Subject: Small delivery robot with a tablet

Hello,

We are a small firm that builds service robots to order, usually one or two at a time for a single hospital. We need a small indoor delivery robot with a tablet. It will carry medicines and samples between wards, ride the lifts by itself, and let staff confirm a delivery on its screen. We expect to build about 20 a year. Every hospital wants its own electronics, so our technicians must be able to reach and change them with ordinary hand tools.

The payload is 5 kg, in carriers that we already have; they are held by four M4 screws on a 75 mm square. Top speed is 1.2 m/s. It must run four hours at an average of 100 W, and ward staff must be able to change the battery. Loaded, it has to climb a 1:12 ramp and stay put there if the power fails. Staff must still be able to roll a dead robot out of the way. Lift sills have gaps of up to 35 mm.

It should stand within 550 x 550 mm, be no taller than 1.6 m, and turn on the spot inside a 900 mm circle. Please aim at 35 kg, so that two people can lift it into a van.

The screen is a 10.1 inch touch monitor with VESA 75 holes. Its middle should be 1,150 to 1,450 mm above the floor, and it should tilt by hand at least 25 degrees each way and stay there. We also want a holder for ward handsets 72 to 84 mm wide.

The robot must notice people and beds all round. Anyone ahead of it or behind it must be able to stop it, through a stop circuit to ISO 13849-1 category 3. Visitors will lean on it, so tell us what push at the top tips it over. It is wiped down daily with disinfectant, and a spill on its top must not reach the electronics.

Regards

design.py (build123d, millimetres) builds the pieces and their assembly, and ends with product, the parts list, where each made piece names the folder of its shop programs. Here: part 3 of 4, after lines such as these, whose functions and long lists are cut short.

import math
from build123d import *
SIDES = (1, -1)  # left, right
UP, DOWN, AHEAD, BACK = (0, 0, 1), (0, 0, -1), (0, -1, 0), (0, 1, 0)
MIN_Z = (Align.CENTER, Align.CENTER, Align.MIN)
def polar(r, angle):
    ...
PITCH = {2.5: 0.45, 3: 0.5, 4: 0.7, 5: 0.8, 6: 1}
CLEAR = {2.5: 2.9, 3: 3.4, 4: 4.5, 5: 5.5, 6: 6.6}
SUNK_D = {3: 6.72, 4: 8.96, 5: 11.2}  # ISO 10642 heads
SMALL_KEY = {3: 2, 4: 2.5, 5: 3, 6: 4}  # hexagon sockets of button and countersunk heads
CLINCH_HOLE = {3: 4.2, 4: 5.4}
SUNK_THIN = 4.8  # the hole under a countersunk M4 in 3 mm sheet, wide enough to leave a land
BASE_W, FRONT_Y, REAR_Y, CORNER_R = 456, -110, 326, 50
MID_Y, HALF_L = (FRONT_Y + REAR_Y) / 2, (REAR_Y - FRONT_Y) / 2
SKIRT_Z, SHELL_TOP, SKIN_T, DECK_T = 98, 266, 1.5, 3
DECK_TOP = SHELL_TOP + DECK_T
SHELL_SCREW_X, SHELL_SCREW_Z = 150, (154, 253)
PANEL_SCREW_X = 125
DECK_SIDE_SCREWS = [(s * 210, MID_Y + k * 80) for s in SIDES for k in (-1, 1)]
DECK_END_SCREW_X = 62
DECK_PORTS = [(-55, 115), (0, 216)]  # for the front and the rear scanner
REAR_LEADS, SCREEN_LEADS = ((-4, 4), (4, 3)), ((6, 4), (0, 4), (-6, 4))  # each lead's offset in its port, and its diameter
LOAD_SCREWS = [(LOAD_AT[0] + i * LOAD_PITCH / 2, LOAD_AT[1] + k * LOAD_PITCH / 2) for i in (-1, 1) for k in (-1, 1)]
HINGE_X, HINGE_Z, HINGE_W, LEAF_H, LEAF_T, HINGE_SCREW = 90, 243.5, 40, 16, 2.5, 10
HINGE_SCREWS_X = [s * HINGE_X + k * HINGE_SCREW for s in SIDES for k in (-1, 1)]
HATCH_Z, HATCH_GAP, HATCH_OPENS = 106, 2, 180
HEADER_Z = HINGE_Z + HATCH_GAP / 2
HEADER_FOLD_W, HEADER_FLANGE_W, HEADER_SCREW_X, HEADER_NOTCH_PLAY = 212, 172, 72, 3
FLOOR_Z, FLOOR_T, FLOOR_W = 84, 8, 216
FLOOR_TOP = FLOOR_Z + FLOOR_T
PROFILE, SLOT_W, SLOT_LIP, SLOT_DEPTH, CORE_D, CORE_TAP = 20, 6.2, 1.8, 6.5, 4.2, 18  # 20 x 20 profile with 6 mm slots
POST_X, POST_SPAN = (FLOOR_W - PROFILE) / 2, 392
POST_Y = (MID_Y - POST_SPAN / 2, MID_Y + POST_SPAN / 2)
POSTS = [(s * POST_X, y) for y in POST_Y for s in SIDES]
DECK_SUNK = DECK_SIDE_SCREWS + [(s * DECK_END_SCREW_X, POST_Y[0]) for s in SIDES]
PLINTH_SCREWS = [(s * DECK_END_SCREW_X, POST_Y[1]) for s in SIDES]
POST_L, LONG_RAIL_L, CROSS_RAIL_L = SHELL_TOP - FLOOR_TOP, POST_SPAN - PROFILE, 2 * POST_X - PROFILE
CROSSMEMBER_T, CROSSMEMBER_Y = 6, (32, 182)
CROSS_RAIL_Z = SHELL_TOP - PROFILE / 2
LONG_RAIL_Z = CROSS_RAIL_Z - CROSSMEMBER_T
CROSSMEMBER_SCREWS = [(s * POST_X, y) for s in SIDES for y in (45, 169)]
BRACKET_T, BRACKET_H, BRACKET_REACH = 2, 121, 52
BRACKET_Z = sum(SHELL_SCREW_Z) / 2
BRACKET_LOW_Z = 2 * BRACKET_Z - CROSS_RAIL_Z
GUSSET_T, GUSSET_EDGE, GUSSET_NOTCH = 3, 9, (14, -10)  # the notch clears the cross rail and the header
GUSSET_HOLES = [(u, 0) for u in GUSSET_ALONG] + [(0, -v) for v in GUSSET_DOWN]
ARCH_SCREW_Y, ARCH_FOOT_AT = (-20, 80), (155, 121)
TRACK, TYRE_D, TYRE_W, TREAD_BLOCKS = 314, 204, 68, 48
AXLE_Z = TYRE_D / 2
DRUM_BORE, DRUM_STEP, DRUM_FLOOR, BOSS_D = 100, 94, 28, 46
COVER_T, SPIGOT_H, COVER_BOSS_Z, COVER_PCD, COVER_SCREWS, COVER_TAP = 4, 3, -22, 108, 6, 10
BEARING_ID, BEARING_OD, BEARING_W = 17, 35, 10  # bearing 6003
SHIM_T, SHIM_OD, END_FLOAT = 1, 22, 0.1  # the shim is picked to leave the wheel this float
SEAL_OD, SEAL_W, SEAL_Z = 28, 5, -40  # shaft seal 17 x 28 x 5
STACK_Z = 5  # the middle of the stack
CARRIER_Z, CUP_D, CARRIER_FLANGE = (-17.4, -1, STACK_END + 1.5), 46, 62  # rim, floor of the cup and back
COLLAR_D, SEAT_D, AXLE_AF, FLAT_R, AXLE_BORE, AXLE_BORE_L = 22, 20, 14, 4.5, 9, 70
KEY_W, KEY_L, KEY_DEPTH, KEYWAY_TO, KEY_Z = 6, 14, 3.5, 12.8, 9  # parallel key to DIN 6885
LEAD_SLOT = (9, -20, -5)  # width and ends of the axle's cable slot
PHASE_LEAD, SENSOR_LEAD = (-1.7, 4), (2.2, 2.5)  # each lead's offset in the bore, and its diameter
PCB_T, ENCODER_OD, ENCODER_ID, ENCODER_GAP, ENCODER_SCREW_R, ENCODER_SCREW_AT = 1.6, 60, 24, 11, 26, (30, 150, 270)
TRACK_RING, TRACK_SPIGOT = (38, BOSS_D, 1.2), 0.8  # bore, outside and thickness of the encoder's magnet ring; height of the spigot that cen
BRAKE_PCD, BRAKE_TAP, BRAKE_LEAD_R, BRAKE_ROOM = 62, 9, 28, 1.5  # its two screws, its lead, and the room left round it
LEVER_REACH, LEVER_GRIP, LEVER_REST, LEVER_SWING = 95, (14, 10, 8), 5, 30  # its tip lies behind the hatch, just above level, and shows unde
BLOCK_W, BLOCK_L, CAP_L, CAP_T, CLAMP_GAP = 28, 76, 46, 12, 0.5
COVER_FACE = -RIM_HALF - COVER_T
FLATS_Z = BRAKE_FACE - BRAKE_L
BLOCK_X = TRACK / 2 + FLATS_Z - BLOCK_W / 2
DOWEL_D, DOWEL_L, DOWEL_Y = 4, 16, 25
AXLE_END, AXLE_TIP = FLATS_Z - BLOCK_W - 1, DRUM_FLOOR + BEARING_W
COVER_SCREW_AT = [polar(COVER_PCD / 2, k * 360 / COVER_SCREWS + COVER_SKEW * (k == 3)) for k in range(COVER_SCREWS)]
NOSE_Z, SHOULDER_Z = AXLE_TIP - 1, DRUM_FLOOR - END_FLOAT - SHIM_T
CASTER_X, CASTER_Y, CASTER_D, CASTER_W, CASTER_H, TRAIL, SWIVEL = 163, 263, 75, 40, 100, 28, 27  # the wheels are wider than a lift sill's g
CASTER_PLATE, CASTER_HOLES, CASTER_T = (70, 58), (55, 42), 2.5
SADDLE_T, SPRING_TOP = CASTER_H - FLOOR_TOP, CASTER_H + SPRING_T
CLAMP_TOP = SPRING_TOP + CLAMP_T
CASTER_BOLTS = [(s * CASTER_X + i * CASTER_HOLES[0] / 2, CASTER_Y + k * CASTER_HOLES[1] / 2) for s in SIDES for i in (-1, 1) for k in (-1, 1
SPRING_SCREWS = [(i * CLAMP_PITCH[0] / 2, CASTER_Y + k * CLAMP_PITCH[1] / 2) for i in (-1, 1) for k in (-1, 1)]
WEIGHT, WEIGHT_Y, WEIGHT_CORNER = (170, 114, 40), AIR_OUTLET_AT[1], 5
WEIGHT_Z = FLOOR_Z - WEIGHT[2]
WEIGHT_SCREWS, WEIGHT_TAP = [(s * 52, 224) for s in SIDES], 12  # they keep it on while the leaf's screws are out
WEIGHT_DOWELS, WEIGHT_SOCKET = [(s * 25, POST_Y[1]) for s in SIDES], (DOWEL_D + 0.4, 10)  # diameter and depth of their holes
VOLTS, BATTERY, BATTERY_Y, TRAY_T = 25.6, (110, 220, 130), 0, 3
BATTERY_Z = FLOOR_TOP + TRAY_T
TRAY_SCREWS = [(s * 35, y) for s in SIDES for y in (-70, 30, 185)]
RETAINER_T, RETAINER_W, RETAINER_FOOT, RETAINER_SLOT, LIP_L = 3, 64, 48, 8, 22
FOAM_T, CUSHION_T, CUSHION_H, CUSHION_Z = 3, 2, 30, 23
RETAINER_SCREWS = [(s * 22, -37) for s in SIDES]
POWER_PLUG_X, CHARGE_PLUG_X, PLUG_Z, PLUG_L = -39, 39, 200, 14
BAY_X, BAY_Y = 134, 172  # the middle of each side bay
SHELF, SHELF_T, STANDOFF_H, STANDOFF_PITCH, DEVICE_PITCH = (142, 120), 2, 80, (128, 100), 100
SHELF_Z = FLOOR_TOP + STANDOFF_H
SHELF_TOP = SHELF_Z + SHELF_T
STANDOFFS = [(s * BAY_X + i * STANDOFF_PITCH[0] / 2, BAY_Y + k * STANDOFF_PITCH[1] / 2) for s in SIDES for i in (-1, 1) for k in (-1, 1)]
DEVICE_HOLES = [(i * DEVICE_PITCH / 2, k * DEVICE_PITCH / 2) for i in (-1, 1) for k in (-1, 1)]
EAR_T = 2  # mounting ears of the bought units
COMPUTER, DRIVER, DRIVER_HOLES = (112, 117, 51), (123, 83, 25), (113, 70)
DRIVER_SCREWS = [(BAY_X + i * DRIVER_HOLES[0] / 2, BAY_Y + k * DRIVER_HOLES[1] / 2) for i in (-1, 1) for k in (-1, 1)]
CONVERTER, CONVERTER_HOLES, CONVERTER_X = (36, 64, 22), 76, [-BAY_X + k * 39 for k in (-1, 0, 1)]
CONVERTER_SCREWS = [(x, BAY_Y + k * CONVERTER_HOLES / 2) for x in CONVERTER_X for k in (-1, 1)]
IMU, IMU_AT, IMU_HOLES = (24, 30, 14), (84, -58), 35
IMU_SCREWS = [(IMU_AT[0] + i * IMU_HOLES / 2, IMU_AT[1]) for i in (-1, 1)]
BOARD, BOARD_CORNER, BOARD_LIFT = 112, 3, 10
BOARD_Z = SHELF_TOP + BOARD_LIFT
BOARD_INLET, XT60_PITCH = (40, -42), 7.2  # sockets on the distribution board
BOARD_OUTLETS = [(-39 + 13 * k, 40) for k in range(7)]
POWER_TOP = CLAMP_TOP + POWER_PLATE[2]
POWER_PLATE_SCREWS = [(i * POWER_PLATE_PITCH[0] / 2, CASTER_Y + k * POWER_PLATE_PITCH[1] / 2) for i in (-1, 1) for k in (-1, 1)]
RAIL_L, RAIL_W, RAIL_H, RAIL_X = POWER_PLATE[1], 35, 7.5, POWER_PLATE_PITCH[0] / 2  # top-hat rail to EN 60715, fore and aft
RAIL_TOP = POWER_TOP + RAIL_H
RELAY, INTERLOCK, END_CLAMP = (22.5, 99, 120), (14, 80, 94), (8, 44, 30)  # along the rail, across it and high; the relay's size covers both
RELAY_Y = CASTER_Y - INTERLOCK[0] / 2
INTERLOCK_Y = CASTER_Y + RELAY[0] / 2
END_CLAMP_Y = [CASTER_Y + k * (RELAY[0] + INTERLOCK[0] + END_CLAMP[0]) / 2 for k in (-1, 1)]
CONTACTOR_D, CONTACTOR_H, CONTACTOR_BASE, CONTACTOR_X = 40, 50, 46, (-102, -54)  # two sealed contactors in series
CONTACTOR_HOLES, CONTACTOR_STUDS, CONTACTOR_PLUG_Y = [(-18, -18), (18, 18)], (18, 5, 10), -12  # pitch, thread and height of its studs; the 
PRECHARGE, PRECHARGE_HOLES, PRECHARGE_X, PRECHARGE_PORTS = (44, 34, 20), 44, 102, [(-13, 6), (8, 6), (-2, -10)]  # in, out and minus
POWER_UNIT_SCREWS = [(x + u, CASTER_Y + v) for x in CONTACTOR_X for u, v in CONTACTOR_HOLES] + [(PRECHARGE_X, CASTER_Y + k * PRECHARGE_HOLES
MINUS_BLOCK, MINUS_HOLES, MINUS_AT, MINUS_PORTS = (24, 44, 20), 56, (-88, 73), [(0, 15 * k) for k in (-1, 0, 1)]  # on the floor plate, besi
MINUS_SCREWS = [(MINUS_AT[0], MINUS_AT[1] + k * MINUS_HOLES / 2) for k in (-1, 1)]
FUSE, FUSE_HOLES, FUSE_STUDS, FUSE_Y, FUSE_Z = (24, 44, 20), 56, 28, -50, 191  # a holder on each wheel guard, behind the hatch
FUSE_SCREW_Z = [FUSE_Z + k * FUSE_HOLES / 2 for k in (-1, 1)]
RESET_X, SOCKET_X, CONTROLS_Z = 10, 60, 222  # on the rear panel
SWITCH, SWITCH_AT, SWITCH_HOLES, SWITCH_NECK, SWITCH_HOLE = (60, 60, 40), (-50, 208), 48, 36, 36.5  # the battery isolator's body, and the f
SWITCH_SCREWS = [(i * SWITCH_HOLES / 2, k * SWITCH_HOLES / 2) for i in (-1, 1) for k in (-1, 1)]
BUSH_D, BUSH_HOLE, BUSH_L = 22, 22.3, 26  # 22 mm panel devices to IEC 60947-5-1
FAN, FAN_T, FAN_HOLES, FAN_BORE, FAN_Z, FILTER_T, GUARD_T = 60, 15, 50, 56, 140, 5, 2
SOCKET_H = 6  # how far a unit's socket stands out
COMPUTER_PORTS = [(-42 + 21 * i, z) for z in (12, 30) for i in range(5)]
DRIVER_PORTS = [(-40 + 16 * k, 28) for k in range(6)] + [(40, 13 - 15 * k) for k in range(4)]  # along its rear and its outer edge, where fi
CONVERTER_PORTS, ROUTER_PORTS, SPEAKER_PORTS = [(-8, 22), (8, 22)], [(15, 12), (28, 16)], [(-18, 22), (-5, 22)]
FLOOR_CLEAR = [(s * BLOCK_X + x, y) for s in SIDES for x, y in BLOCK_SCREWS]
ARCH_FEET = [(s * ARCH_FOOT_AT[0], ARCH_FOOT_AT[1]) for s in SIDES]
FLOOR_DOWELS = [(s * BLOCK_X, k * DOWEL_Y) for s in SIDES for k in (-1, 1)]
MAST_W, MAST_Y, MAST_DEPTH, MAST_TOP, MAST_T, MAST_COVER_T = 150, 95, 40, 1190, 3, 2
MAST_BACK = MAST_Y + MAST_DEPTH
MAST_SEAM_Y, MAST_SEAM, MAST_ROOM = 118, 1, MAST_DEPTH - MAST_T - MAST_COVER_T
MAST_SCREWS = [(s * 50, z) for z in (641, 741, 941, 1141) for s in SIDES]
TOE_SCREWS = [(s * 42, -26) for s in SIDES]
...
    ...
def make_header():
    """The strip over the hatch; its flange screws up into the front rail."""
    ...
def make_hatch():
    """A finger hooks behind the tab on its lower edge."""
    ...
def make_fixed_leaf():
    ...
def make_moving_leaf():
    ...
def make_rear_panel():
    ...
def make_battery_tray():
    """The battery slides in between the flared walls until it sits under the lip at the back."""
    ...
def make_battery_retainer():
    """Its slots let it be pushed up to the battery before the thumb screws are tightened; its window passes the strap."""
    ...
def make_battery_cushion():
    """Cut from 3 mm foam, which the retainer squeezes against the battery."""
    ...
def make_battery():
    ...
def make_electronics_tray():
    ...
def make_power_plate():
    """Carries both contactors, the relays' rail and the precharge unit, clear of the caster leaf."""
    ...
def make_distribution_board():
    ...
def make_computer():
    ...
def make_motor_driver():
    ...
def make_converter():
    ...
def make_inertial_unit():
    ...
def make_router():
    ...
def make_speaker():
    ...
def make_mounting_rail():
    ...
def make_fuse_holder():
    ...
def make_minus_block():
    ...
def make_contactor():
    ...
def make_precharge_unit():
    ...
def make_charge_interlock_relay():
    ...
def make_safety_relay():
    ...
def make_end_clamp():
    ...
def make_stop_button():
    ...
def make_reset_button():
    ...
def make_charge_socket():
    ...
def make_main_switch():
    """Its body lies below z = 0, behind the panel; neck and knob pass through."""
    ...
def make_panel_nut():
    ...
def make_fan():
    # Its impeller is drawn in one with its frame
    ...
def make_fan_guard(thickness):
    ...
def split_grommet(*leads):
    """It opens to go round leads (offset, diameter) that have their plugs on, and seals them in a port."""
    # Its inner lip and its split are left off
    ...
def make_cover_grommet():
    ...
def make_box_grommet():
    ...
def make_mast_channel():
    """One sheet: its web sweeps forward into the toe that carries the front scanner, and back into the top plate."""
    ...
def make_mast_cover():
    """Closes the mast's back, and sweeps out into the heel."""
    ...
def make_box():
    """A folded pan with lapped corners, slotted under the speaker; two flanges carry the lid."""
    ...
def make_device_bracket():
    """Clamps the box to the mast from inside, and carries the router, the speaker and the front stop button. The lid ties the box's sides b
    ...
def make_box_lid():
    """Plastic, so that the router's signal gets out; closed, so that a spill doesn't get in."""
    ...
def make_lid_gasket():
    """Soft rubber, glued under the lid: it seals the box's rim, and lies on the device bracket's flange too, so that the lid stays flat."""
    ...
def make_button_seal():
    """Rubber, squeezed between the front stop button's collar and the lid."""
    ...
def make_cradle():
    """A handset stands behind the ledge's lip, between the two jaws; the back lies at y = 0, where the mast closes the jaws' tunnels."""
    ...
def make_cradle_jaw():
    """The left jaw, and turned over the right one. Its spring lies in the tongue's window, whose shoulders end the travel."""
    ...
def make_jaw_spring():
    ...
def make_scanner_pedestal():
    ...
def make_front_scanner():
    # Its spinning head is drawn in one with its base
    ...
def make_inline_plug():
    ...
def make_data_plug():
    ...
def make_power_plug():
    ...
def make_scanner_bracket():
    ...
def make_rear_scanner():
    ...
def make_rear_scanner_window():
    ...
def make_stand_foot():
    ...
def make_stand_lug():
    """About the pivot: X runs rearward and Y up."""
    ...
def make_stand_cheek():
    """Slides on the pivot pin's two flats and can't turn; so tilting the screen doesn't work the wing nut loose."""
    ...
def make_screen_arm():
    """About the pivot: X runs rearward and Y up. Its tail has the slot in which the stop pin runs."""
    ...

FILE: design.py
def make_pivot_pin():
    """Pressed into the lug; its shank ends inside the cheek, which it keys, so that the wing nut can squeeze."""
    with BuildPart() as pin:
        revolve(half_section([(0, PIVOT_TIP), *PIVOT_OUTLINE, (0, -PIVOT_HEAD[1])]), Axis.Z)
        with BuildSketch(Plane.XY.offset(PIVOT_SHANK)):
            Circle(PIVOT_D / 2)
            Circle(NECK_D / 2, mode=Mode.SUBTRACT)
        extrude(amount=NECK_L, mode=Mode.SUBTRACT)  # thread relief
        with Locations((0, 0, PIVOT_SHANK - PIVOT_FLAT_L)), GridLocations(0, PIVOT_AF + PIVOT_D, 1, 2):
            Box(PIVOT_D, PIVOT_D, PIVOT_FLAT_L, align=MIN_Z, mode=Mode.SUBTRACT)  # the two flats
    return pin.part


def make_friction_washer():
    return ring(PIVOT_D + 0.3, FRICTION_D, FRICTION_T)


def make_disc_spring():
    """Two nested pairs, back to back, press with 800 N; the two friction washers then hold 2.6 N m against the screen's 1.1."""
    bore, outside, t = DISC_SPRING
    with BuildPart() as spring:
        revolve(half_section([(bore, DISC_CONE), (outside, 0), (outside, t), (bore, DISC_CONE + t)]), Axis.Z)
    return spring.part


def make_screen_plate():
    with BuildPart() as plate:
        with BuildSketch():
            RectangleRounded(VESA_PLATE, VESA_PLATE, 10)
            with GridLocations(VESA, VESA, 2, 2):
                Circle(CLEAR[4] / 2, mode=Mode.SUBTRACT)
        extrude(amount=VESA_T)
        with Locations(*[(0, k * HEAD_SCREW, VESA_T) for k in (-1, 1)]):
            CounterSinkHole(SUNK_THIN / 2, SUNK_D[4] / 2, counter_sink_angle=90)
    return plate.part


def make_screen():
    """Its face lies at y = 0, about its middle."""
    width, depth, height = SCREEN
    with BuildPart() as screen:
        with BuildSketch(Plane.XZ):
            RectangleRounded(width, height, 4)
        extrude(amount=-depth)
        fillet(screen.edges().group_by(Axis.Y)[0], 1.5)
        with BuildSketch(Plane.XZ.offset(-BEZEL_DEPTH)):
            Rectangle(2 * width, 2 * height)
            RectangleRounded(width - 2 * CASE_SEAM, height - 2 * CASE_SEAM, 4 - CASE_SEAM, mode=Mode.SUBTRACT)
        extrude(amount=CASE_SEAM, mode=Mode.SUBTRACT)
        with BuildSketch(Plane.XZ.offset(-depth)):
            RectangleRounded(HUMP[0], HUMP[2], 8)
        extrude(amount=-HUMP[1])
        with Locations(*[(x, depth + HUMP[1] + SOCKET_H / 2, z) for x, z in SCREEN_PORTS]):
            Box(8, SOCKET_H, 10)
        with Locations((0, 0, PANEL_RISE)):
            Box(PANEL[0], 6, PANEL[1], mode=Mode.SUBTRACT)
        with BuildSketch(Plane.YZ.offset(width / 2)):
            with Locations((depth / 2 + 1, -10)), GridLocations(0, 14, 1, 5):
                SlotOverall(9, 3.5, rotation=90)  # menu keys
        extrude(amount=0.6)
        with Locations(*[on((i * VESA / 2, depth + HUMP[1], k * VESA / 2), BACK) for i in (-1, 1) for k in (-1, 1)]):
            Hole(2, 8)
    return screen.part


def make_screen_glass():
    with BuildPart() as glass:
        Box(PANEL[0], 2, PANEL[1], align=(Align.CENTER, Align.MIN, Align.CENTER))
    return glass.part


def make_camera():
    """Clips over the screen's top edge, which lies at z = 0 behind y = 0."""
    width, depth, height = CAMERA
    with BuildPart() as camera:
        with BuildSketch(Plane.XZ.offset(-4)):
            RectangleRounded(width, height, 5, align=(Align.CENTER, Align.MIN))
        extrude(amount=-depth)
        extrude(outline(Plane.YZ, [(-1, -3), (0, -3), (0, 0), (SCREEN[1], 0), (SCREEN[1], -18), (SCREEN[1] + 3, -18), (SCREEN[1] + 3, 1.5), (-1, 1.5)]), 8, both=True)
        with Locations(on((0, 4, height / 2 + 1), AHEAD)):
            Hole(3.5, 1.5)
    return camera.part


# ---------------------------------------------------------------- standard parts


def ring(bore, outside, height, edge=0):
    with BuildPart() as part:
        Cylinder(outside / 2, height, align=MIN_Z)
        Hole(bore / 2)
        if edge:
            chamfer(part.edges().filter_by(GeomType.CIRCLE), edge)
    return part.part


def socket_screw(head, d, length, key, top):
    """head is the half section from the shank up to the axis; the hexagon socket opens at top."""
    tip = 0.6 * PITCH[d]
    with BuildPart() as screw:
        revolve(outline(Plane.XZ, [(0, -length), (d / 2 - tip, -length), (d / 2, tip - length), *head]), Axis.Z)
        with BuildSketch(Plane.XY.offset(top)):
            RegularPolygon(key / 2, 6, major_radius=False)
        extrude(amount=-0.4 * d, mode=Mode.SUBTRACT)
    return screw.part


def make_cap_screw(d, length):
    """ISO 4762"""
    r, key = {2.5: (2.25, 2), 4: (3.5, 3), 6: (5, 5)}[d]
    return socket_screw([(d / 2, 0), (r, 0), (r, 0.9 * d), (0.9 * r, d), (0, d)], d, length, key, d)


def make_button_screw(d, length):
    """ISO 7380"""
    r, h = {3: 2.85, 4: 3.8, 5: 4.75, 6: 5.25}[d], 0.55 * d
    return socket_screw([(d / 2, 0), (r, 0), (r, 0.15 * h), (0.85 * r, 0.5 * h), (0.48 * r, h), (0, h)], d, length, SMALL_KEY[d], h)


def make_sunk_screw(d, length):
    """ISO 10642"""
    r = SUNK_D[d] / 2
    return socket_screw([(d / 2, d / 2 - r), (r, 0), (0, 0)], d, length, SMALL_KEY[d], 0)


def make_thumb_screw():
    """DIN 464 M4 x 12"""
    with BuildPart() as screw:
        revolve(outline(Plane.XZ, [(0, -12), (2, -12), (2, 0), (4, 0), (4, 6), (8, 6), (8, 9.5), (0, 9.5)]), Axis.Z)
    return screw.part


def hexagon(flats, height, d):
    with BuildPart() as part:
        with BuildSketch():
            RegularPolygon(flats / 2, 6, major_radius=False)
            Circle(d / 2, mode=Mode.SUBTRACT)
        extrude(amount=height)
    return part.part


def make_lock_nut(d):
    """ISO 10511"""
    flats, steel, height = {4: (7, 3.2, 5), 6: (10, 5.2, 7)}[d]
    with BuildPart() as nut:
        add(hexagon(flats, steel, d))
        with Locations((0, 0, steel)):
            Cone(0.47 * flats, 0.4 * flats, height - steel, align=MIN_Z)
        Hole(d / 2)
    return nut.part


def make_wing_nut():
    """M6, with a nylon insert in its crown"""
    with BuildPart() as nut:
        Cone(6.5, 4.8, WING_NUT_H, align=MIN_Z)
        for s in SIDES:
            extrude(outline(Plane.XZ, [(s * 4, 2.8), (s * 5.5, 2.8), (s * 16.5, 12, 2.5), (s * 11, 16.3, 2.5), (s * 4, 7.8)]), 1.2, both=True)
        Hole(3)
    return nut.part


def make_clinch_nut(d):
    body, height = {3: (6.3, 1.5), 4: (7.9, 2)}[d]
    with BuildPart() as nut:
        revolve(outline(Plane.XZ, [(d / 2, -0.9), (CLINCH_HOLE[d] / 2, -0.9), (CLINCH_HOLE[d] / 2, 0), (body / 2, 0), (body / 2, height), (d / 2, height)]), Axis.Z)
    return nut.part


def make_slot_nut(d):
    """For the profile's 6 mm slot, which runs along Y with its mouth at z = 0."""
    with BuildPart() as nut:
        extrude(outline(Plane.XZ, mirrored([(2.95, -0.8), (2.95, -SLOT_LIP), (5, -SLOT_LIP), (5, -3.4), (3.2, -5.2)])), 6, both=True)
        Hole(d / 2)
    return nut.part


def make_tray_standoff():
    with BuildPart() as standoff:
        with BuildSketch():
            RegularPolygon(3.5, 6, major_radius=False)
        extrude(amount=STANDOFF_H)
        with Locations((0, 0, -7)):
            Cylinder(2, 7, align=MIN_Z)
        with Locations((0, 0, STANDOFF_H)):
            Hole(2, 10)
    return standoff.part


def make_insert():
    with BuildPart() as insert:
        with Locations((0, 0, -8)):
            add(ring(4, 5, 8))
    return insert.part


def make_dowel(length):
    """ISO 2338, or ISO 8734 where it is hardened"""
    with BuildPart() as pin:
        Cylinder(DOWEL_D / 2, length, align=MIN_Z)
        chamfer(pin.edges().filter_by(GeomType.CIRCLE), 0.4)
    return pin.part


# ---------------------------------------------------------------- places, cables and steps


def wheel(side, z=0):
    """A place on a hub motor's axis."""
    return Location((side * TRACK / 2, 0, AXLE_Z), (0, 90 * side, 0)) * Pos(0, 0, z)


def caster(side):
    return Location((side * CASTER_X, CASTER_Y, 0), (0, 0, SWIVEL))


def caster_axle(side):
    return caster(side) * Location((0, TRAIL, CASTER_D / 2), (0, 90, 0))


def pivot(x):
    """A place on the screen's pivot."""
    return Plane(origin=(x, PIVOT_Y, PIVOT_Z), x_dir=BACK, z_dir=(1, 0, 0)).location


def gusset_place(x, y):
    """The place of a corner gusset on the inner face of the post that stands there."""
    along = math.copysign(1, MID_Y - y)
    return Plane(origin=(x - math.copysign(PROFILE / 2 + GUSSET_T / 2, x) - along * GUSSET_T / 2, y, LONG_RAIL_Z), x_dir=(0, along, 0), z_dir=(along, 0, 0)).location


def jaw_place(side):
    return Location((0, MAST_Y, CRADLE_Z), (0, 90 - 90 * side, 0))


def jaw_spring_end(side, x):
    return side * x, MAST_Y + JAW_SPRING_Y, CRADLE_Z + side * TONGUE_Z


def on_rail(y, z=RAIL_TOP):
    """A place on the top-hat rail, which runs fore and aft."""
    return Location((RAIL_X, y, z), (0, 0, 90))


def upright(y, z):
    """The place of a flat piece that stands across the robot, with its top face ahead."""
    return Plane(origin=(0, y, z), x_dir=(1, 0, 0), z_dir=AHEAD).location


def slot(point, way, along):
    """The place of a slot nut: way points out of the slot."""
    return Plane(origin=point, x_dir=Vector(along).cross(Vector(way)), z_dir=way).location


def cable(d, finish, *corners, body="frame", on_screen=0):
    """A cable through corners that are rounded to a little over three diameters; its last points may ride on the screen."""
    corners = [Vector(c) for c in corners]
    ways = [(b - a).normalized() for a, b in zip(corners, corners[1:])]
    points, radius = [(corners[0], ways[0])], 3.15 * d
    for corner, before, after in zip(corners[1:], ways, ways[1:]):
        half = math.radians(before.get_angle(after)) / 2
        run, rise = max(radius * math.tan(half), 4), radius * (1 / math.cos(half) - 1)
        middle = [(corner + (after - before).normalized() * rise, (before + after).normalized())] if half > 0.5 else []
        points += [(corner - before * run, before), *middle, (corner + after * run, after)]
    points.append((corners[-1], ways[-1]))
    points = [p for p, q in zip(points, points[1:]) if (q[0] - p[0]).length > 0.6 or p is points[0]] + points[-1:]
    return {"d": d, "finish": finish, "through": [["screen" if k >= len(points) - on_screen else body, [round(v, 1) for v in p], [round(v, 3) for v in way]] for k, (p, way) in enumerate(points)]}


def copies(name, *numbers):
    """Names of copies: the first so many, or those from one number to another."""
    first, last = numbers if len(numbers) > 1 else (1, *numbers)
    return [f"{name}-{k}" for k in range(first, last + 1)]


def put(names, way=None, travel=40):
    return {"put": [names] if isinstance(names, str) else names, **({"from": list(way), "travel": travel} if way else {})}


def group(name, *steps):
    return {"group": name, "steps": list(steps)}


def made(name, material, finish, **more):
    return {name: {"folder": name.lower().replace(" ", "_"), "material": material, "finish": finish, **more}}


def bought(name, what, finish=None, grams=None, **more):
    return {name: {"bought": what, **({"finish": finish} if finish else {}), **({"grams": grams} if grams else {}), **more}}


def thread(d, start, end, male=False, pitch=None):
    return {"male": male, "d": d, "pitch": pitch or PITCH[d], "from": list(start), "to": list(end)}


if __name__ == "__main__":
    LEFT, RIGHT = (1, 0, 0), (-1, 0, 0)
    ENDS = ((FRONT_Y, AHEAD, 1), (REAR_Y, BACK, -1))  # each end's face, the way out of it, and the sign of the way in
    SIDE_X, HINGE_Y = FLOOR_W / 2, FRONT_Y - LEAF_T
    BRACKET_FACE = SKIN_T + BRACKET_T
    BOARD_TOP, CHASSIS_TOP = BOARD_Z + PCB_T, CHASSIS_LIFT + CHASSIS_T
    FAN_SCREWS = [(i * FAN_HOLES / 2, FAN_Z + k * FAN_HOLES / 2) for i in (-1, 1) for k in (-1, 1)]
    INNER_X, ARCH_FACE = POST_X - PROFILE / 2, SIDE_X + SKIN_T
    GUSSET_SPOTS = [(math.copysign(1, x), y + math.copysign(u, MID_Y - y), LONG_RAIL_Z + v, UP if v else BACK) for x, y in POSTS for u, v in GUSSET_HOLES]
    DATA_PLUG = (SCANNER[0] / 2 + 6, SCANNER_Y - 9, SCANNER_Z + 23)
    POWER_PLUG = (SCANNER[0] / 2, SCANNER_Y - SCANNER[1] / 2 - 8, SCANNER_Z + 10)

    post, long_rail, cross_rail, bracket, side_shell = make_post(), make_long_rail(), make_cross_rail(), make_shell_bracket(), make_side_shell()
    block, cap, gusset, shelf, brake_body, brake_disc = make_axle_block(), make_axle_cap(), make_corner_gusset(), make_electronics_tray(), make_brake_body(), make_brake_disc()
    drum, cover, axle, carrier, encoder = make_hub_drum(), make_hub_cover(), make_axle(), make_stator_carrier(), make_encoder_board()
    core, winding, rotor, tyre, seal, key = make_stator_core(), make_stator_winding(), make_rotor(), make_tyre(), make_shaft_seal(), make_key()
    inner_ring, outer_ring = ring(BEARING_ID, 22.8, BEARING_W, 0.3), ring(23.3, BEARING_OD, BEARING_W, 0.3)  # the balls, which hold each ring to the other, are left off
    shim, track_ring = ring(BEARING_ID + 0.1, SHIM_OD, SHIM_T), ring(*TRACK_RING, 0.3)
    jaw, jaw_spring, fuse_holder, stop_button = make_cradle_jaw(), make_jaw_spring(), make_fuse_holder(), make_stop_button()
    caster_plate, fork, caster_bolt, hub, tread = make_caster_plate(), make_caster_fork(), make_caster_axle(), make_caster_hub(), make_caster_tread()
    fixed_leaf, moving_leaf, converter, panel_nut = make_fixed_leaf(), make_moving_leaf(), make_converter(), make_panel_nut()
    standoff, board_spacer, mast_spacer = make_tray_standoff(), hexagon(7, BOARD_LIFT, 4), hexagon(8, MAST_ROOM, 5)
    insert, thumb_screw, block_dowel, slot_bush, lead_seal = make_insert(), make_thumb_screw(), make_dowel(DOWEL_L), make_slot_bush(), make_lead_seal()
    end_clamp, friction_washer, disc_spring, contactor, brake_lever = make_end_clamp(), make_friction_washer(), make_disc_spring(), make_contactor(), make_brake_lever()
    clinch, slot_nut, lock_nut = {d: make_clinch_nut(d) for d in (3, 4)}, {d: make_slot_nut(d) for d in (4, 5)}, {d: make_lock_nut(d) for d in (4, 6)}
    button = {size: make_button_screw(*size) for size in ((3, 8), (4, 6), (4, 8), (4, 10), (4, 30), (5, 8), (5, 35), (6, 12), (6, 16))}
    sunk = {size: make_sunk_screw(*size) for size in ((3, 6), (4, 8), (4, 10), (4, 12), (4, 16), (4, 20), (5, 12), (5, 20))}
    caphead = {size: make_cap_screw(*size) for size in ((2.5, 6), (4, 35), (6, 16), (6, 35), (6, 65))}

    assembly = Compound(children=[
        Pos(0, 0, FLOOR_Z) * make_floor_plate(),  # Floor plate-1
        *[Pos(x, y, FLOOR_TOP) * post for x, y in POSTS],  # Post
        *[on((x, y, FLOOR_Z), DOWN) * sunk[5, 20] for x, y in POSTS],  # Post screw
        *[on((s * POST_X, POST_Y[0] + PROFILE / 2, LONG_RAIL_Z), BACK) * long_rail for s in SIDES],  # Long rail
        *[on((-CROSS_RAIL_L / 2, y, CROSS_RAIL_Z), LEFT) * cross_rail for y in POST_Y],  # Cross rail
        *[on((s * (SIDE_X + BRACKET_T), y, CROSS_RAIL_Z), (s, 0, 0)) * button[5, 35] for y in POST_Y for s in SIDES],  # Rail screw
        *[Location((math.copysign(SIDE_X, x), y, BRACKET_Z), turn) * bracket for (x, y), turn in zip(POSTS, ((0, 0, 0), (0, 180, 0), (180, 0, 0), (0, 0, 180)))],  # Shell bracket
        *[on((s * (SIDE_X + BRACKET_T), y, BRACKET_LOW_Z), (s, 0, 0)) * button[5, 8] for y in POST_Y for s in SIDES],  # Bracket screw
        *[slot((s * SIDE_X, y, BRACKET_LOW_Z), (s, 0, 0), UP) * slot_nut[5] for y in POST_Y for s in SIDES],  # Slot nut M5
        *[slot((x, y, LONG_RAIL_Z + PROFILE / 2), UP, BACK) * slot_nut[5] for x, y in CROSSMEMBER_SCREWS],  # Slot nut M5
        *[slot((s * HEADER_SCREW_X, POST_Y[0], SHELL_TOP - PROFILE), DOWN, LEFT) * slot_nut[4] for s in SIDES],  # Slot nut M4
        *[slot((s * DECK_END_SCREW_X, y, SHELL_TOP), UP, LEFT) * slot_nut[4] for y in POST_Y for s in SIDES],  # Slot nut M4
        *[gusset_place(x, y) * gusset for x, y in POSTS],  # Corner gusset
        *[on((s * (INNER_X - GUSSET_T), y, z), (-s, 0, 0)) * button[5, 8] for s, y, z, _ in GUSSET_SPOTS],  # Gusset screw
        *[slot((s * INNER_X, y, z), (-s, 0, 0), along) * slot_nut[5] for s, y, z, along in GUSSET_SPOTS],  # Slot nut M5
        *[slot((s * SIDE_X, y, LONG_RAIL_Z), (s, 0, 0), BACK) * slot_nut[4] for s in SIDES for y in ARCH_SCREW_Y],  # Slot nut M4
        Pos(0, 0, 0) * make_left_wheel_guard(),  # Left wheel guard-1
        Pos(0, 0, 0) * make_right_wheel_guard(),  # Right wheel guard-1
        *[on((s * ARCH_FACE, y, LONG_RAIL_Z), (s, 0, 0)) * button[4, 6] for s in SIDES for y in ARCH_SCREW_Y],  # Guard screw
        *[Pos(x, y, FLOOR_TOP + SKIN_T) * button[4, 8] for x, y in ARCH_FEET],  # Guard foot screw
        Pos(0, 0, SHELL_TOP - CROSSMEMBER_T) * make_mast_crossmember(),  # Mast crossmember-1
        Pos(0, MAST_BACK - MAST_COVER_T, SHELL_TOP) * make_mast_foot(),  # Mast foot-1
        upright(FOOT_Y + DAM_T, SHELL_TOP) * make_foot_dam(),  # Foot dam-1
        *[Pos(x, y, SHELL_TOP) * sunk[5, 12] for x, y in CROSSMEMBER_SCREWS],  # Crossmember screw
        Pos(0, HARNESS_Y, SHELL_TOP - CROSSMEMBER_T) * make_harness_comb(),  # Harness comb-1

        *[Pos(s * BLOCK_X, 0, FLOOR_TOP) * block for s in SIDES],  # Axle block
        *[Pos(s * BLOCK_X, 0, AXLE_Z + AXLE_AF / 2) * cap for s in SIDES],  # Axle cap
        *[Pos(x, y, FLOOR_Z) * block_dowel for x, y in FLOOR_DOWELS],  # Block dowel
        *[on((x, y, FLOOR_Z), DOWN) * caphead[6, 35] for x, y in FLOOR_CLEAR],  # Clamp screw
        *[wheel(s) * axle for s in SIDES],  # Axle
        *[wheel(s) * Plane(origin=(0, SEAT_D / 2 - KEY_DEPTH, KEY_Z), x_dir=UP, z_dir=BACK).location * key for s in SIDES],  # Key
        *[wheel(s) * Plane(origin=(0, AXLE_BORE / 2, sum(LEAD_SLOT[1:]) / 2), x_dir=UP, z_dir=BACK).location * slot_bush for s in SIDES],  # Slot bush
        *[wheel(s, AXLE_END) * lead_seal for s in SIDES],  # Lead seal
        *[wheel(s) * carrier for s in SIDES],  # Stator carrier
        *[wheel(s, STACK_Z) * core for s in SIDES],  # Motor stator
        *[wheel(s, STACK_Z) * winding for s in SIDES],  # Stator winding
        *[wheel(s, CARRIER_Z[0]) * Rot(0, 180, 0) * encoder for s in SIDES],  # Encoder board
        *[wheel(s, CARRIER_Z[0] - PCB_T) * on((*polar(ENCODER_SCREW_R, a), 0), DOWN) * caphead[2.5, 6] for s in SIDES for a in ENCODER_SCREW_AT],  # Encoder screw
        *[wheel(s, z) * inner_ring for s in SIDES for z in (DRUM_FLOOR, COVER_BOSS_Z - BEARING_W)],  # Bearing inner ring
        *[wheel(s, z) * outer_ring for s in SIDES for z in (DRUM_FLOOR, COVER_BOSS_Z - BEARING_W)],  # Bearing outer ring
        *[wheel(s, SHOULDER_Z) * shim for s in SIDES],  # Bearing shim
        *[wheel(s) * drum for s in SIDES],  # Hub drum
        *[wheel(s, STACK_Z) * rotor for s in SIDES],  # Motor rotor
        *[wheel(s) * tyre for s in SIDES],  # Tyre
        *[wheel(s) * cover for s in SIDES],  # Hub cover
        *[wheel(s, SEAL_Z) * seal for s in SIDES],  # Shaft seal
        *[wheel(s, COVER_BOSS_Z) * track_ring for s in SIDES],  # Encoder ring
        *[wheel(s) * on((x, y, COVER_FACE), DOWN) * sunk[4, 12] for s in SIDES for x, y in COVER_SCREW_AT],  # Cover screw, thread lock
        *[wheel(s) * Rot(0, 0, 90 + 90 * s) * brake_body for s in SIDES],  # Brake body
        *[wheel(s) * brake_disc for s in SIDES],  # Brake disc
        *[wheel(s) * Rot(0, 0, -90 - s * LEVER_REST) * brake_lever for s in SIDES],  # Brake lever
        *[wheel(s) * on((0, k * BRAKE_PCD / 2, FLATS_Z - BLOCK_W), DOWN) * caphead[4, 35] for s in SIDES for k in (-1, 1)],  # Brake screw, thread lock

        Pos(0, CASTER_Y, FLOOR_TOP) * make_leaf_seat(),  # Leaf seat-1
        Pos(0, CASTER_Y, CASTER_H) * make_caster_leaf(),  # Caster leaf spring-1
        Pos(0, CASTER_Y, SPRING_TOP) * make_leaf_clamp(),  # Leaf clamp-1
        Pos(0, WEIGHT_Y, WEIGHT_Z) * make_counterweight(),  # Counterweight-1
        *[Pos(x, y, FLOOR_TOP - DOWEL_L) * block_dowel for x, y in WEIGHT_DOWELS],  # Counterweight dowel
        *[Pos(x, y, FLOOR_TOP) * button[6, 16] for x, y in WEIGHT_SCREWS],  # Counterweight screw, thread lock
        *[on((x, y, WEIGHT_Z), DOWN) * caphead[6, 65] for x, y in SPRING_SCREWS],  # Leaf screw, thread lock
        *[Pos(s * CASTER_X, CASTER_Y, CASTER_H) * caster_plate for s in SIDES],  # Caster plate
        *[caster(s) * fork for s in SIDES],  # Caster fork
        *[caster_axle(s) * caster_bolt for s in SIDES],  # Caster axle
        *[caster_axle(s) * hub for s in SIDES],  # Caster hub
        *[caster_axle(s) * tread for s in SIDES],  # Caster tread
        *[Pos(x, y, SPRING_TOP) * caphead[6, 16] for x, y in CASTER_BOLTS],  # Caster screw
        *[on((x, y, CASTER_H - CASTER_T), DOWN) * lock_nut[6] for x, y in CASTER_BOLTS],  # Caster nut

        Pos(0, 0, FLOOR_TOP) * make_battery_tray(),  # Battery tray-1
        *[Pos(x, y, BATTERY_Z) * sunk[4, 10] for x, y in TRAY_SCREWS],  # Tray screw
        Pos(0, BATTERY_Y, BATTERY_Z) * make_battery(),  # Battery-1
        Pos(0, 0, BATTERY_Z) * make_battery_retainer(),  # Battery retainer-1
        upright(BATTERY_Y + FOAM_T - CUSHION_T, BATTERY_Z + CUSHION_Z) * make_battery_cushion(),  # Battery cushion-1
        *[Pos(x, y, BATTERY_Z + RETAINER_T) * thumb_screw for x, y in RETAINER_SCREWS],  # Thumb screw
        Pos(BAY_X, BAY_Y, FLOOR_TOP) * make_motor_driver(),  # Motor driver-1
        Pos(CONVERTER_X[0], BAY_Y, FLOOR_TOP) * converter,  # Converter 19 V-1
        Pos(CONVERTER_X[1], BAY_Y, FLOOR_TOP) * converter,  # Converter 12 V-1
        Pos(CONVERTER_X[2], BAY_Y, FLOOR_TOP) * converter,  # Converter 5 V-1
        Pos(*IMU_AT, FLOOR_TOP) * make_inertial_unit(),  # Inertial unit-1
        *[Pos(x, y, FLOOR_TOP + EAR_T) * button[4, 8] for x, y in DRIVER_SCREWS + CONVERTER_SCREWS + IMU_SCREWS + MINUS_SCREWS],  # Unit screw
        *[Pos(x, y, FLOOR_TOP) * standoff for x, y in STANDOFFS],  # Tray standoff
        *[Pos(s * BAY_X, BAY_Y, SHELF_Z) * shelf for s in SIDES],  # Electronics tray
        *[Pos(x, y, SHELF_TOP) * button[4, 8] for x, y in STANDOFFS],  # Standoff screw
        Pos(BAY_X, BAY_Y, SHELF_TOP) * make_computer(),  # Computer-1
        *[on((BAY_X + x, BAY_Y + y, SHELF_Z), DOWN) * button[4, 8] for x, y in DEVICE_HOLES],  # Computer screw
        *[Pos(x - BAY_X, BAY_Y + y, SHELF_TOP) * board_spacer for x, y in DEVICE_HOLES],  # Board spacer
        Pos(-BAY_X, BAY_Y, BOARD_Z) * make_distribution_board(),  # Distribution board-1
        *[on((x - BAY_X, BAY_Y + y, z), way) * button[4, 6] for z, way in ((SHELF_Z, DOWN), (BOARD_TOP, UP)) for x, y in DEVICE_HOLES],  # Board screw
        Pos(*MINUS_AT, FLOOR_TOP) * make_minus_block(),  # Minus terminal block-1
        Pos(0, CASTER_Y, CLAMP_TOP) * make_power_plate(),  # Power plate-1

        *[Pos(x, y, POWER_TOP) * button[4, 10] for x, y in POWER_PLATE_SCREWS if x < 0],  # Power plate screw
        *[Pos(x, CASTER_Y, POWER_TOP) * contactor for x in CONTACTOR_X],  # Contactor
        Pos(PRECHARGE_X, CASTER_Y, POWER_TOP) * make_precharge_unit(),  # Precharge unit-1
        *[Pos(x, y, POWER_TOP + EAR_T) * button[4, 6] for x, y in POWER_UNIT_SCREWS],  # Power unit screw
        on_rail(CASTER_Y, POWER_TOP) * make_mounting_rail(),  # Mounting rail-1
        *[Pos(x, y, POWER_TOP + 1) * button[4, 10] for x, y in POWER_PLATE_SCREWS if x > 0],  # Mounting rail screw
        on_rail(RELAY_Y) * make_safety_relay(),  # Safety relay-1
        on_rail(INTERLOCK_Y) * make_charge_interlock_relay(),  # Charge interlock relay-1
        *[on_rail(y) * end_clamp for y in END_CLAMP_Y],  # End clamp
        Plane(origin=(SIDE_X, FUSE_Y, FUSE_Z), x_dir=AHEAD, z_dir=RIGHT).location * fuse_holder,  # Charge fuse-1
        Plane(origin=(-SIDE_X, FUSE_Y, FUSE_Z), x_dir=BACK, z_dir=LEFT).location * fuse_holder,  # Main fuse-1
        *[on((s * (SIDE_X - EAR_T), FUSE_Y, z), (-s, 0, 0)) * button[4, 6] for s in SIDES for z in FUSE_SCREW_Z],  # Fuse screw
        *[on((s * ARCH_FACE, FUSE_Y, z), (s, 0, 0)) * clinch[4] for s in SIDES for z in FUSE_SCREW_Z],  # Guard nut

        *[Location((0, MID_Y, SKIRT_Z), (0, 0, turn)) * side_shell for turn in (0, 180)],  # Side shell
        *[on((s * SHELL_SCREW_X, y, z), way) * button[4, 6] for y, way, _ in ENDS for s in SIDES for z in SHELL_SCREW_Z],  # Shell screw
        *[on((s * SHELL_SCREW_X, y + k * BRACKET_FACE, z), (0, k, 0)) * clinch[4] for y, _, k in ENDS for s in SIDES for z in SHELL_SCREW_Z],  # Bracket nut
        *[on((s * PANEL_SCREW_X, REAR_Y - BRACKET_FACE, z), AHEAD) * clinch[4] for s in SIDES for z in SHELL_SCREW_Z],  # Bracket nut
        *[on((x, y, SHELL_TOP - SKIN_T), DOWN) * clinch[4] for x, y in DECK_SIDE_SCREWS],  # Shell nut
        Pos(0, 0, SHELL_TOP) * make_deck(),  # Deck-1
        Pos(0, 0, SHELL_TOP) * make_foot_sealant(),  # Foot sealant-1
        *[Pos(x, y, DECK_TOP) * sunk[4, 8] for x, y in DECK_SUNK],  # Deck screw
        *[on((x, y, SHELL_TOP), DOWN) * clinch[4] for x, y in LOAD_SCREWS],  # Deck nut
        *[Pos(x, y, DECK_TOP) * button[4, 8] for x, y in LOAD_SCREWS],  # Load screw
        Pos(*DECK_PORTS[0], DECK_TOP) * split_grommet((0, 4)),  # Front deck grommet-1
        Pos(*DECK_PORTS[1], DECK_TOP) * split_grommet(*REAR_LEADS),  # Rear deck grommet-1
        Pos(0, FRONT_Y, HEADER_Z) * make_header(),  # Header-1
        *[on((s * HEADER_SCREW_X, POST_Y[0], HEADER_Z), DOWN) * button[4, 6] for s in SIDES],  # Header screw
        Pos(0, FRONT_Y, HATCH_Z) * make_hatch(),  # Hatch-1
        *[Pos(s * HINGE_X, HINGE_Y, HINGE_Z) * fixed_leaf for s in SIDES],  # Fixed hinge leaf
        *[Pos(s * HINGE_X, HINGE_Y, HINGE_Z) * moving_leaf for s in SIDES],  # Moving hinge leaf
        *[on((x, HINGE_Y, HINGE_Z + k * HINGE_SCREW), AHEAD) * sunk[3, 6] for k in (1, -1) for x in HINGE_SCREWS_X],  # Hinge screw
        *[on((x, FRONT_Y + SKIN_T, HINGE_Z + k * HINGE_SCREW), BACK) * clinch[3] for k in (1, -1) for x in HINGE_SCREWS_X],  # Hinge nut
        upright(REAR_Y, SKIRT_Z) * make_rear_panel(),  # Rear panel-1
        *[on((s * PANEL_SCREW_X, REAR_Y, z), BACK) * button[4, 6] for s in SIDES for z in SHELL_SCREW_Z],  # Panel screw
        Plane(origin=(SWITCH_AT[0], REAR_Y - SKIN_T, SWITCH_AT[1]), x_dir=RIGHT, z_dir=BACK).location * make_main_switch(),  # Main switch-1
        *[on((SWITCH_AT[0] + x, REAR_Y, SWITCH_AT[1] + z), BACK) * button[4, 8] for x, z in SWITCH_SCREWS],  # Switch screw
        on((RESET_X, REAR_Y, CONTROLS_Z), BACK) * make_reset_button(),  # Reset button-1
        on((SOCKET_X, REAR_Y, CONTROLS_Z), BACK) * make_charge_socket(),  # Charge socket-1
        *[on((x, REAR_Y - SKIN_T, CONTROLS_Z), AHEAD) * panel_nut for x in (RESET_X, SOCKET_X)],  # Panel nut
        upright(REAR_Y - SKIN_T, FAN_Z) * make_fan(),  # Fan-1
        upright(REAR_Y + FILTER_T, FAN_Z) * make_fan_guard(FILTER_T),  # Fan filter-1
        upright(REAR_Y - SKIN_T - FAN_T, FAN_Z) * make_fan_guard(GUARD_T),  # Fan guard-1
        *[on((x, REAR_Y + FILTER_T, z), BACK) * button[4, 30] for x, z in FAN_SCREWS],  # Fan screw
        *[on((x, REAR_Y - SKIN_T - FAN_T - GUARD_T, z), AHEAD) * lock_nut[4] for x, z in FAN_SCREWS],  # Fan nut

        Pos(0, 0, 0) * make_mast_channel(),  # Mast channel-1
        Pos(0, 0, 0) * make_mast_cover(),  # Mast cover-1
        *[Pos(x, y, PEDESTAL_Z) * sunk[4, 12] for x, y in TOE_SCREWS],  # Toe screw
        *[on((x, y, SHELL_TOP), DOWN) * lock_nut[4] for x, y in TOE_SCREWS],  # Toe nut
        *[Pos(x, y, DECK_TOP + (MAST_T if y < MAST_Y else MAST_COVER_T)) * button[6, 12] for x, y in MAST_BOLTS],  # Mast bolt, thread lock
        *[on((x, MAST_Y + MAST_T, z), BACK) * mast_spacer for x, z in MAST_SCREWS],  # Mast spacer
        *[on((x, y, z), way) * button[5, 8] for y, way in ((MAST_Y, AHEAD), (MAST_BACK, BACK)) for x, z in MAST_SCREWS],  # Mast screw
        *[on((x, MAST_BACK, z), BACK) * button[5, 8] for x, z in FOOT_SCREWS],  # Mast screw
        Pos(*BUTTON_AT, MAST_TOP) * stop_button,  # Emergency stop button-1
        on((*BUTTON_AT, MAST_TOP - MAST_T), DOWN) * panel_nut,  # Panel nut-3
        on((0, MAST_BACK, BUTTON_LEAD_Z), BACK) * make_cover_grommet(),  # Cover grommet-1
        Pos(0, MAST_Y - BOX_L / 2, BOX_Z) * make_box(),  # Box-1
        Pos(0, 0, CHASSIS_LIFT) * make_device_bracket(),  # Device bracket-1
        *[on((x, MAST_Y + MAST_T, z), BACK) * button[4, 10] for x, z in BOX_SCREWS],  # Box screw
        *[on((x, MAST_Y - BOX_T - CHASSIS_T, z), AHEAD) * clinch[4] for x, z in BOX_SCREWS],  # Box nut
        *[on((x, y, CHASSIS_LIFT), DOWN) * clinch[4] for x, y in BOX_DEVICE_SCREWS],  # Box nut
        on((0, MAST_Y + MAST_T, BOX_PORT_Z), BACK) * make_box_grommet(),  # Box grommet-1
        Pos(*ROUTER_AT, CHASSIS_TOP) * make_router(),  # Router-1
        Pos(*SPEAKER_AT, CHASSIS_TOP) * make_speaker(),  # Speaker-1
        *[Pos(x, y, CHASSIS_TOP + EAR_T) * button[4, 6] for x, y in BOX_DEVICE_SCREWS],  # Device screw
        Pos(*FRONT_BUTTON_AT, BOX_Z + BOX_H) * stop_button,  # Emergency stop button-2
        on((*FRONT_BUTTON_AT, BOX_Z + BOX_H - CHASSIS_T), DOWN) * panel_nut,  # Panel nut-4
        Pos(*FRONT_BUTTON_AT, BOX_Z + BOX_H) * make_button_seal(),  # Button seal-1
        Pos(0, 0, BOX_Z + BOX_H) * make_lid_gasket(),  # Lid gasket-1
        Pos(0, 0, LID_Z) * make_box_lid(),  # Box lid-1
        *[on((x, y, BOX_Z + BOX_H - BOX_T), DOWN) * clinch[3] for x, y in LID_SCREWS],  # Lid nut
        *[on((x, y, BOX_Z + BOX_H - CHASSIS_T), DOWN) * clinch[3] for x, y in TIE_SCREWS],  # Lid nut
        *[Pos(x, y, LID_Z + LID_T) * button[3, 8] for x, y in LID_SCREWS + TIE_SCREWS],  # Lid screw
        Pos(0, MAST_Y, CRADLE_Z) * make_cradle(),  # Cradle-1
        *[jaw_place(s) * jaw for s in SIDES],  # Cradle jaw
        *[on(jaw_spring_end(s, ANVIL_X), (-s, 0, 0)) * jaw_spring for s in SIDES],  # Jaw spring
        *[on((0, MAST_Y, CRADLE_Z + k * CRADLE_SCREW), BACK) * insert for k in (-1, 1)],  # Insert
        *[on((0, MAST_Y + MAST_T, CRADLE_Z + k * CRADLE_SCREW), BACK) * button[4, 10] for k in (-1, 1)],  # Cradle screw

        Pos(0, 0, PEDESTAL_Z) * make_scanner_pedestal(),  # Scanner pedestal-1
        *[on((x, y, PEDESTAL_Z), DOWN) * insert for x, y in PEDESTAL_SCREWS],  # Insert
        *[on((x, y, DECK_TOP), DOWN) * sunk[4, 10] for x, y in PEDESTAL_SCREWS],  # Pedestal screw
        Pos(0, 0, LIDAR_Z) * make_front_scanner(),  # Front scanner-1
        *[on((x, y, LIDAR_Z - PEDESTAL_WALL), DOWN) * button[3, 8] for x, y in LIDAR_SCREWS],  # Front scanner screw
        Plane(origin=INLINE_PLUG[1], x_dir=BACK, z_dir=Vector(INLINE_PLUG[0]) - Vector(INLINE_PLUG[1])).location * make_inline_plug(),  # Inline plug-1
        Pos(0, SCANNER_Y, DECK_TOP) * make_scanner_bracket(),  # Scanner bracket-1
        *[Pos(x, y, SCANNER_Z) * sunk[4, 20] for x, y in PLINTH_SCREWS],  # Scanner bracket screw
        Pos(0, SCANNER_Y, SCANNER_Z) * make_rear_scanner(),  # Rear scanner-1
        Pos(0, SCANNER_Y, SCANNER_Z + SCANNER[2]) * make_rear_scanner_window(),  # Rear scanner window-1
        Plane(origin=DATA_PLUG, x_dir=UP, z_dir=BACK).location * make_data_plug(),  # Data plug-1
        Plane(origin=POWER_PLUG, x_dir=UP, z_dir=RIGHT).location * make_power_plug(),  # Power plug-1
        *[on((s * SCANNER_SCREW_X, SCANNER_Y, DECK_TOP), DOWN) * sunk[4, 20] for s in SIDES],  # Rear scanner screw

        Pos(*STAND_PORT_AT, MAST_TOP) * split_grommet(*SCREEN_LEADS),  # Top grommet-1
        Pos(0, 0, MAST_TOP) * make_stand_foot(),  # Stand foot-1
        *[Pos(x, y, STAND_TOP) * sunk[4, 16] for x, y in STAND_SCREWS],  # Stand screw
        *[on((x, y, MAST_TOP - MAST_T), DOWN) * clinch[4] for x, y in STAND_SCREWS],  # Stand nut
        pivot(LUG_X - LUG_T) * make_stand_lug(),  # Stand lug-1
        *[on((x, y, MAST_TOP), DOWN) * sunk[4, 16] for x, y in LUG_SCREWS],  # Lug screw
        pivot(LUG_X - LUG_T) * make_pivot_pin(),  # Pivot pin-1
        pivot(LUG_X - LUG_T) * Pos(STOP_R, 0, 0) * make_dowel(14),  # Stop pin-1
        *[pivot(x) * friction_washer for x in (LUG_X, ARM_W / 2)],  # Friction washer
        pivot(-ARM_W / 2) * make_screen_arm(),  # Screen arm-1
        pivot(CHEEK_X) * make_stand_cheek(),  # Stand cheek-1
        *[pivot(CHEEK_X + CHEEK_T + k * DISC_SPRING[2]) * disc_spring for k in (0, 1)],  # Disc spring
        *[pivot(CHEEK_X + CHEEK_T + STACK_H - k * DISC_SPRING[2]) * Rot(180, 0, 0) * disc_spring for k in (1, 0)],  # Disc spring
        pivot(CHEEK_X + CHEEK_T + STACK_H) * make_wing_nut(),  # Wing nut-1
        upright(SCREEN_BACK + VESA_T, SCREEN_Z) * make_screen_plate(),  # Screen plate-1
        *[on((0, SCREEN_BACK, SCREEN_Z + k * HEAD_SCREW), AHEAD) * sunk[4, 12] for k in (-1, 1)],  # Arm screw
        Pos(0, SCREEN_Y, SCREEN_Z) * make_screen(),  # Screen-1
        Pos(0, SCREEN_Y + 1, SCREEN_Z + PANEL_RISE) * make_screen_glass(),  # Screen glass-1
        *[on((i * VESA / 2, SCREEN_BACK + VESA_T, SCREEN_Z + k * VESA / 2), BACK) * button[4, 8] for i in (-1, 1) for k in (-1, 1)],  # Screen screw
        Pos(CAMERA_X, SCREEN_Y, SCREEN_Z + SCREEN[2] / 2) * make_camera(),  # Camera-1
    ])

    # Supply rails
    #   Battery, 25.6 V 20 Ah (20 to 29.2 V), 50 A at most: main fuse 50 A behind the hatch, then the 100 A main switch, on 6 mm2. Minus: the terminal block.
    #   Drive, battery voltage, 34 A peak and 1 A for the brakes: main switch, contactor 1, contactor 2, precharge unit, two-channel motor driver, on 6 mm2. It does not pass the board.
    #     The contactors close on the precharge unit's 10 ohm, 3 A at most; it bridges the resistor once the driver's capacitors are full.
    #   Board, battery voltage, 6 A: from the main switch's load stud and the minus block to the XT60 inlet, on 6 mm2; F6, 10 A, comes before all else on the board.
    #   19 V 3.4 A: F2, converter, computer.    12 V 3 A: F3, converter, screen.    5 V 3 A: F3, converter, speaker.
    #   24 V 2.5 A, regulated: F1 and the board's own converter; then F4 to router, rear scanner and fan, and F5 to the safety relay, both contactors' coils and the charge interlock relay.
    #   Charging, 29.2 V 5 A: socket, charge fuse 7.5 A, the battery's charge port.
    #     The charger's plug bridges the socket's third pin to minus, which pulls in the charge interlock relay; its two normally closed contacts open both stop channels.
    # Drives, brakes, sensors and stop
    #   Left and right motor: driver channels 1 and 2, each 6 A rated and 17 A peak, on three sleeved PTFE wires of 1 mm2, with the winding's thermistor.
    #   The driver changes speed at 1.4 m/s2 at most, and its braking and reversing torque is capped at 3.5 N m a wheel.
    #   At rest it keeps the brakes off and holds each wheel with 0.5 N m over what the inertial unit's slope asks, so that a pull on the mast rolls the robot along.
    #   Left and right brake, 24 V 10 W: the driver's two brake outputs. Whenever the driver has no supply, their springs hold 6.4 N m together; a 1:12 ramp asks 3.7.
    #     Each has a hand release, which needs no power: the robot then rolls with about 8 N, and the release switch, in the coil's lead, keeps the driver from running.
    #   Encoder boards (three Hall lines, A, B, index, 5 V): the driver's two feedback sockets, on eight cores. It learns the ring's angle to the magnets once, at set-up.
    #   Computer: driver by CAN; inertial unit, front scanner, touch panel and speaker by USB; router and rear scanner by Ethernet; screen by HDMI. Camera: the screen's USB hub.
    #   Both stop buttons and the charge interlock relay, in series on two channels: safety relay. It sends the driver its stop at once, and drops both contactors 1 s later, each by an output of its own.
    #   Reset button: safety relay, in series with both contactors' mirror contacts, so that a welded contactor blocks the reset while the other still cuts the drives (category 3).
    # A cable of several cores is drawn as one round lead; plugs inside the covers and the ties to the frame and the mast spacers are left off
    RED, BLACK, GREY, BLUE, YELLOW = "red rubber", "black rubber", "grey rubber", "blue rubber", "yellow rubber"
    LANE_X, OVER_Z, UNDER_Z, CROSS_Y, PLUG_Y = 62.5, 232.5, 142, 229, BATTERY_Y - PLUG_L  # lanes beside the battery, over it, under the trays, and behind it
    HEAVY = 4.6  # a lead of 6 mm2
    outlet = [(x - BAY_X, BAY_Y + y, BOARD_TOP) for x, y in BOARD_OUTLETS]
    inlet_plus, inlet_minus = [(BOARD_INLET[0] - BAY_X, BAY_Y + BOARD_INLET[1] + k * XT60_PITCH / 2, BOARD_TOP) for k in (1, -1)]
    charge_fuse, main_fuse = [[(s * (SIDE_X - FUSE[2] - SOCKET_H), FUSE_Y, FUSE_Z + k * FUSE_STUDS / 2) for k in (1, -1)] for s in SIDES]
    computer = [(BAY_X + x, BAY_Y + COMPUTER[1] / 2 + SOCKET_H, SHELF_TOP + z) for x, z in COMPUTER_PORTS]
    driver = [(BAY_X + x, BAY_Y + y, FLOOR_TOP + DRIVER[2] + SOCKET_H) for x, y in DRIVER_PORTS]
    converter_in, converter_out = [[(c + x, BAY_Y + y, FLOOR_TOP + CONVERTER[2] + SOCKET_H) for c in CONVERTER_X] for x, y in CONVERTER_PORTS]
    screen = [(x, SCREEN_BACK + SOCKET_H, SCREEN_Z + z) for x, z in SCREEN_PORTS]
    router = [(ROUTER_AT[0] + x, ROUTER_AT[1] + ROUTER[1] / 2 + SOCKET_H, CHASSIS_TOP + z) for x, z in ROUTER_PORTS]
    speaker = [(SPEAKER_AT[0] + x, SPEAKER_AT[1] + SPEAKER[1] / 2 + SOCKET_H, CHASSIS_TOP + z) for x, z in SPEAKER_PORTS]

    def relay(end, offset=0, y=RELAY_Y, size=RELAY):
        """A terminal on a rail unit's left (end 1) or right shoulder."""
        return RAIL_X + end * (size[1] / 2 - 9), y + offset, RAIL_TOP + size[2] - 12

    def interlock(end, offset=0):
        return relay(end, offset, INTERLOCK_Y, INTERLOCK)

    def stud(k, end, dx=0, dy=0, dz=0):
        """The tip of a contactor's line (end -1) or load stud, or a point on its side for a ring lug."""
        return CONTACTOR_X[k] + end * CONTACTOR_STUDS[0] / 2 + dx, CASTER_Y + dy, POWER_TOP + CONTACTOR_H + CONTACTOR_STUDS[2] + dz

    def panel(x, rise=0):
        return x, REAR_Y - BUSH_L, CONTROLS_Z + rise

    def rise(point, z):
        """A terminal, and the corner straight above it."""
        return point, (*point[:2], z)

    def drop(z, point):
        return rise(point, z)[::-1]

    def motor_lead(side, phases):
        """From the winding or the encoder board through the axle to the lane beside the battery."""
        x = (PHASE_LEAD if phases else SENSOR_LEAD)[0]
        inside = [(x, 24, -9.5), (x, 0, -9.5)] if phases else [(11.5, 16.6, -13), (x, 16.6, -13), (x, 0, -13)]
        points = [tuple((wheel(side) * Pos(*p)).position) for p in inside]
        return *points, (side * LANE_X, 0, points[-1][2])

    def brake_lead(side):
        """From the brake's back to the lane beside the battery."""
        return [(side * x, 0, AXLE_Z + BRAKE_LEAD_R) for x in (TRACK / 2 + FLATS_Z, LANE_X)]

    def to_right_port(z, port):
        """Low along the battery, behind it to the left bay, and up to the driver."""
        return (-LANE_X, CROSS_Y, z), (port[0], CROSS_Y, z), (port[0], CROSS_Y, UNDER_Z), *drop(UNDER_Z, port)

    def to_left_port(z, port):
        """From the lane beside the battery, over the driver to its outer edge."""
        return (LANE_X, port[1], z), *drop(z, port)

    def to_mast(start, lane):
        """From over a bay, behind the wheel guard, to the harness window, and up through the mast foot."""
        x, y = math.copysign(HARNESS_X, start[0]), LANE_Y[lane] + 25
        return (*start[:2], OVER_Z), (start[0], y, OVER_Z), (math.copysign(60, x), y, OVER_Z), (x, LANE_Y[lane], OVER_Z), (x, LANE_Y[lane], SHELL_TOP + FOOT_H + 20)

    def from_computer(port, lane):
        x, y, z = computer[port]
        return computer[port], (x, y + 15, z), *to_mast((x, y + 15), lane)

    def to_screen(k):
        """Across the web to the right side, up the mast, through the top plate, and round the pivot in a slack loop."""
        x, y, z = STAND_PORT_AT[0] + SCREEN_LEADS[k][0], STAND_PORT_AT[1], 640 - 50 * k
        across = [(14 - 8 * k, 100.6, z - 50), (x + 6, 100.6, z + 10)] if k < 2 else [(x + 6, HARNESS_Y, z + 20)]
        return *across, (x + 6, HARNESS_Y, 1145), (x, y, 1172), (x, y, 1214), (x, 160, 1245), (x, 160, 1285), (screen[k][0], 110, screen[k][2]), screen[k]

    def to_box(x, rise_by, end):
        z = BOX_PORT_Z + rise_by
        return (x, 116 + 1.5 * rise_by, 930), (x, 116 + 1.5 * rise_by, z), (x, 82, z), (end[0], end[1] + 9, end[2]), end

    left_phases, left_sensor, right_phases, right_sensor = [motor_lead(s, phases) for s in SIDES for phases in (True, False)]
    hole_x, hole_y = DECK_PORTS[0]
    rear_hole_y, (power_x, _), (data_x, _) = DECK_PORTS[1][1], *REAR_LEADS
    rear_button, front_button = (*BUTTON_AT, MAST_TOP - BUSH_L), (*FRONT_BUTTON_AT, BOX_Z + BOX_H - BUSH_L)
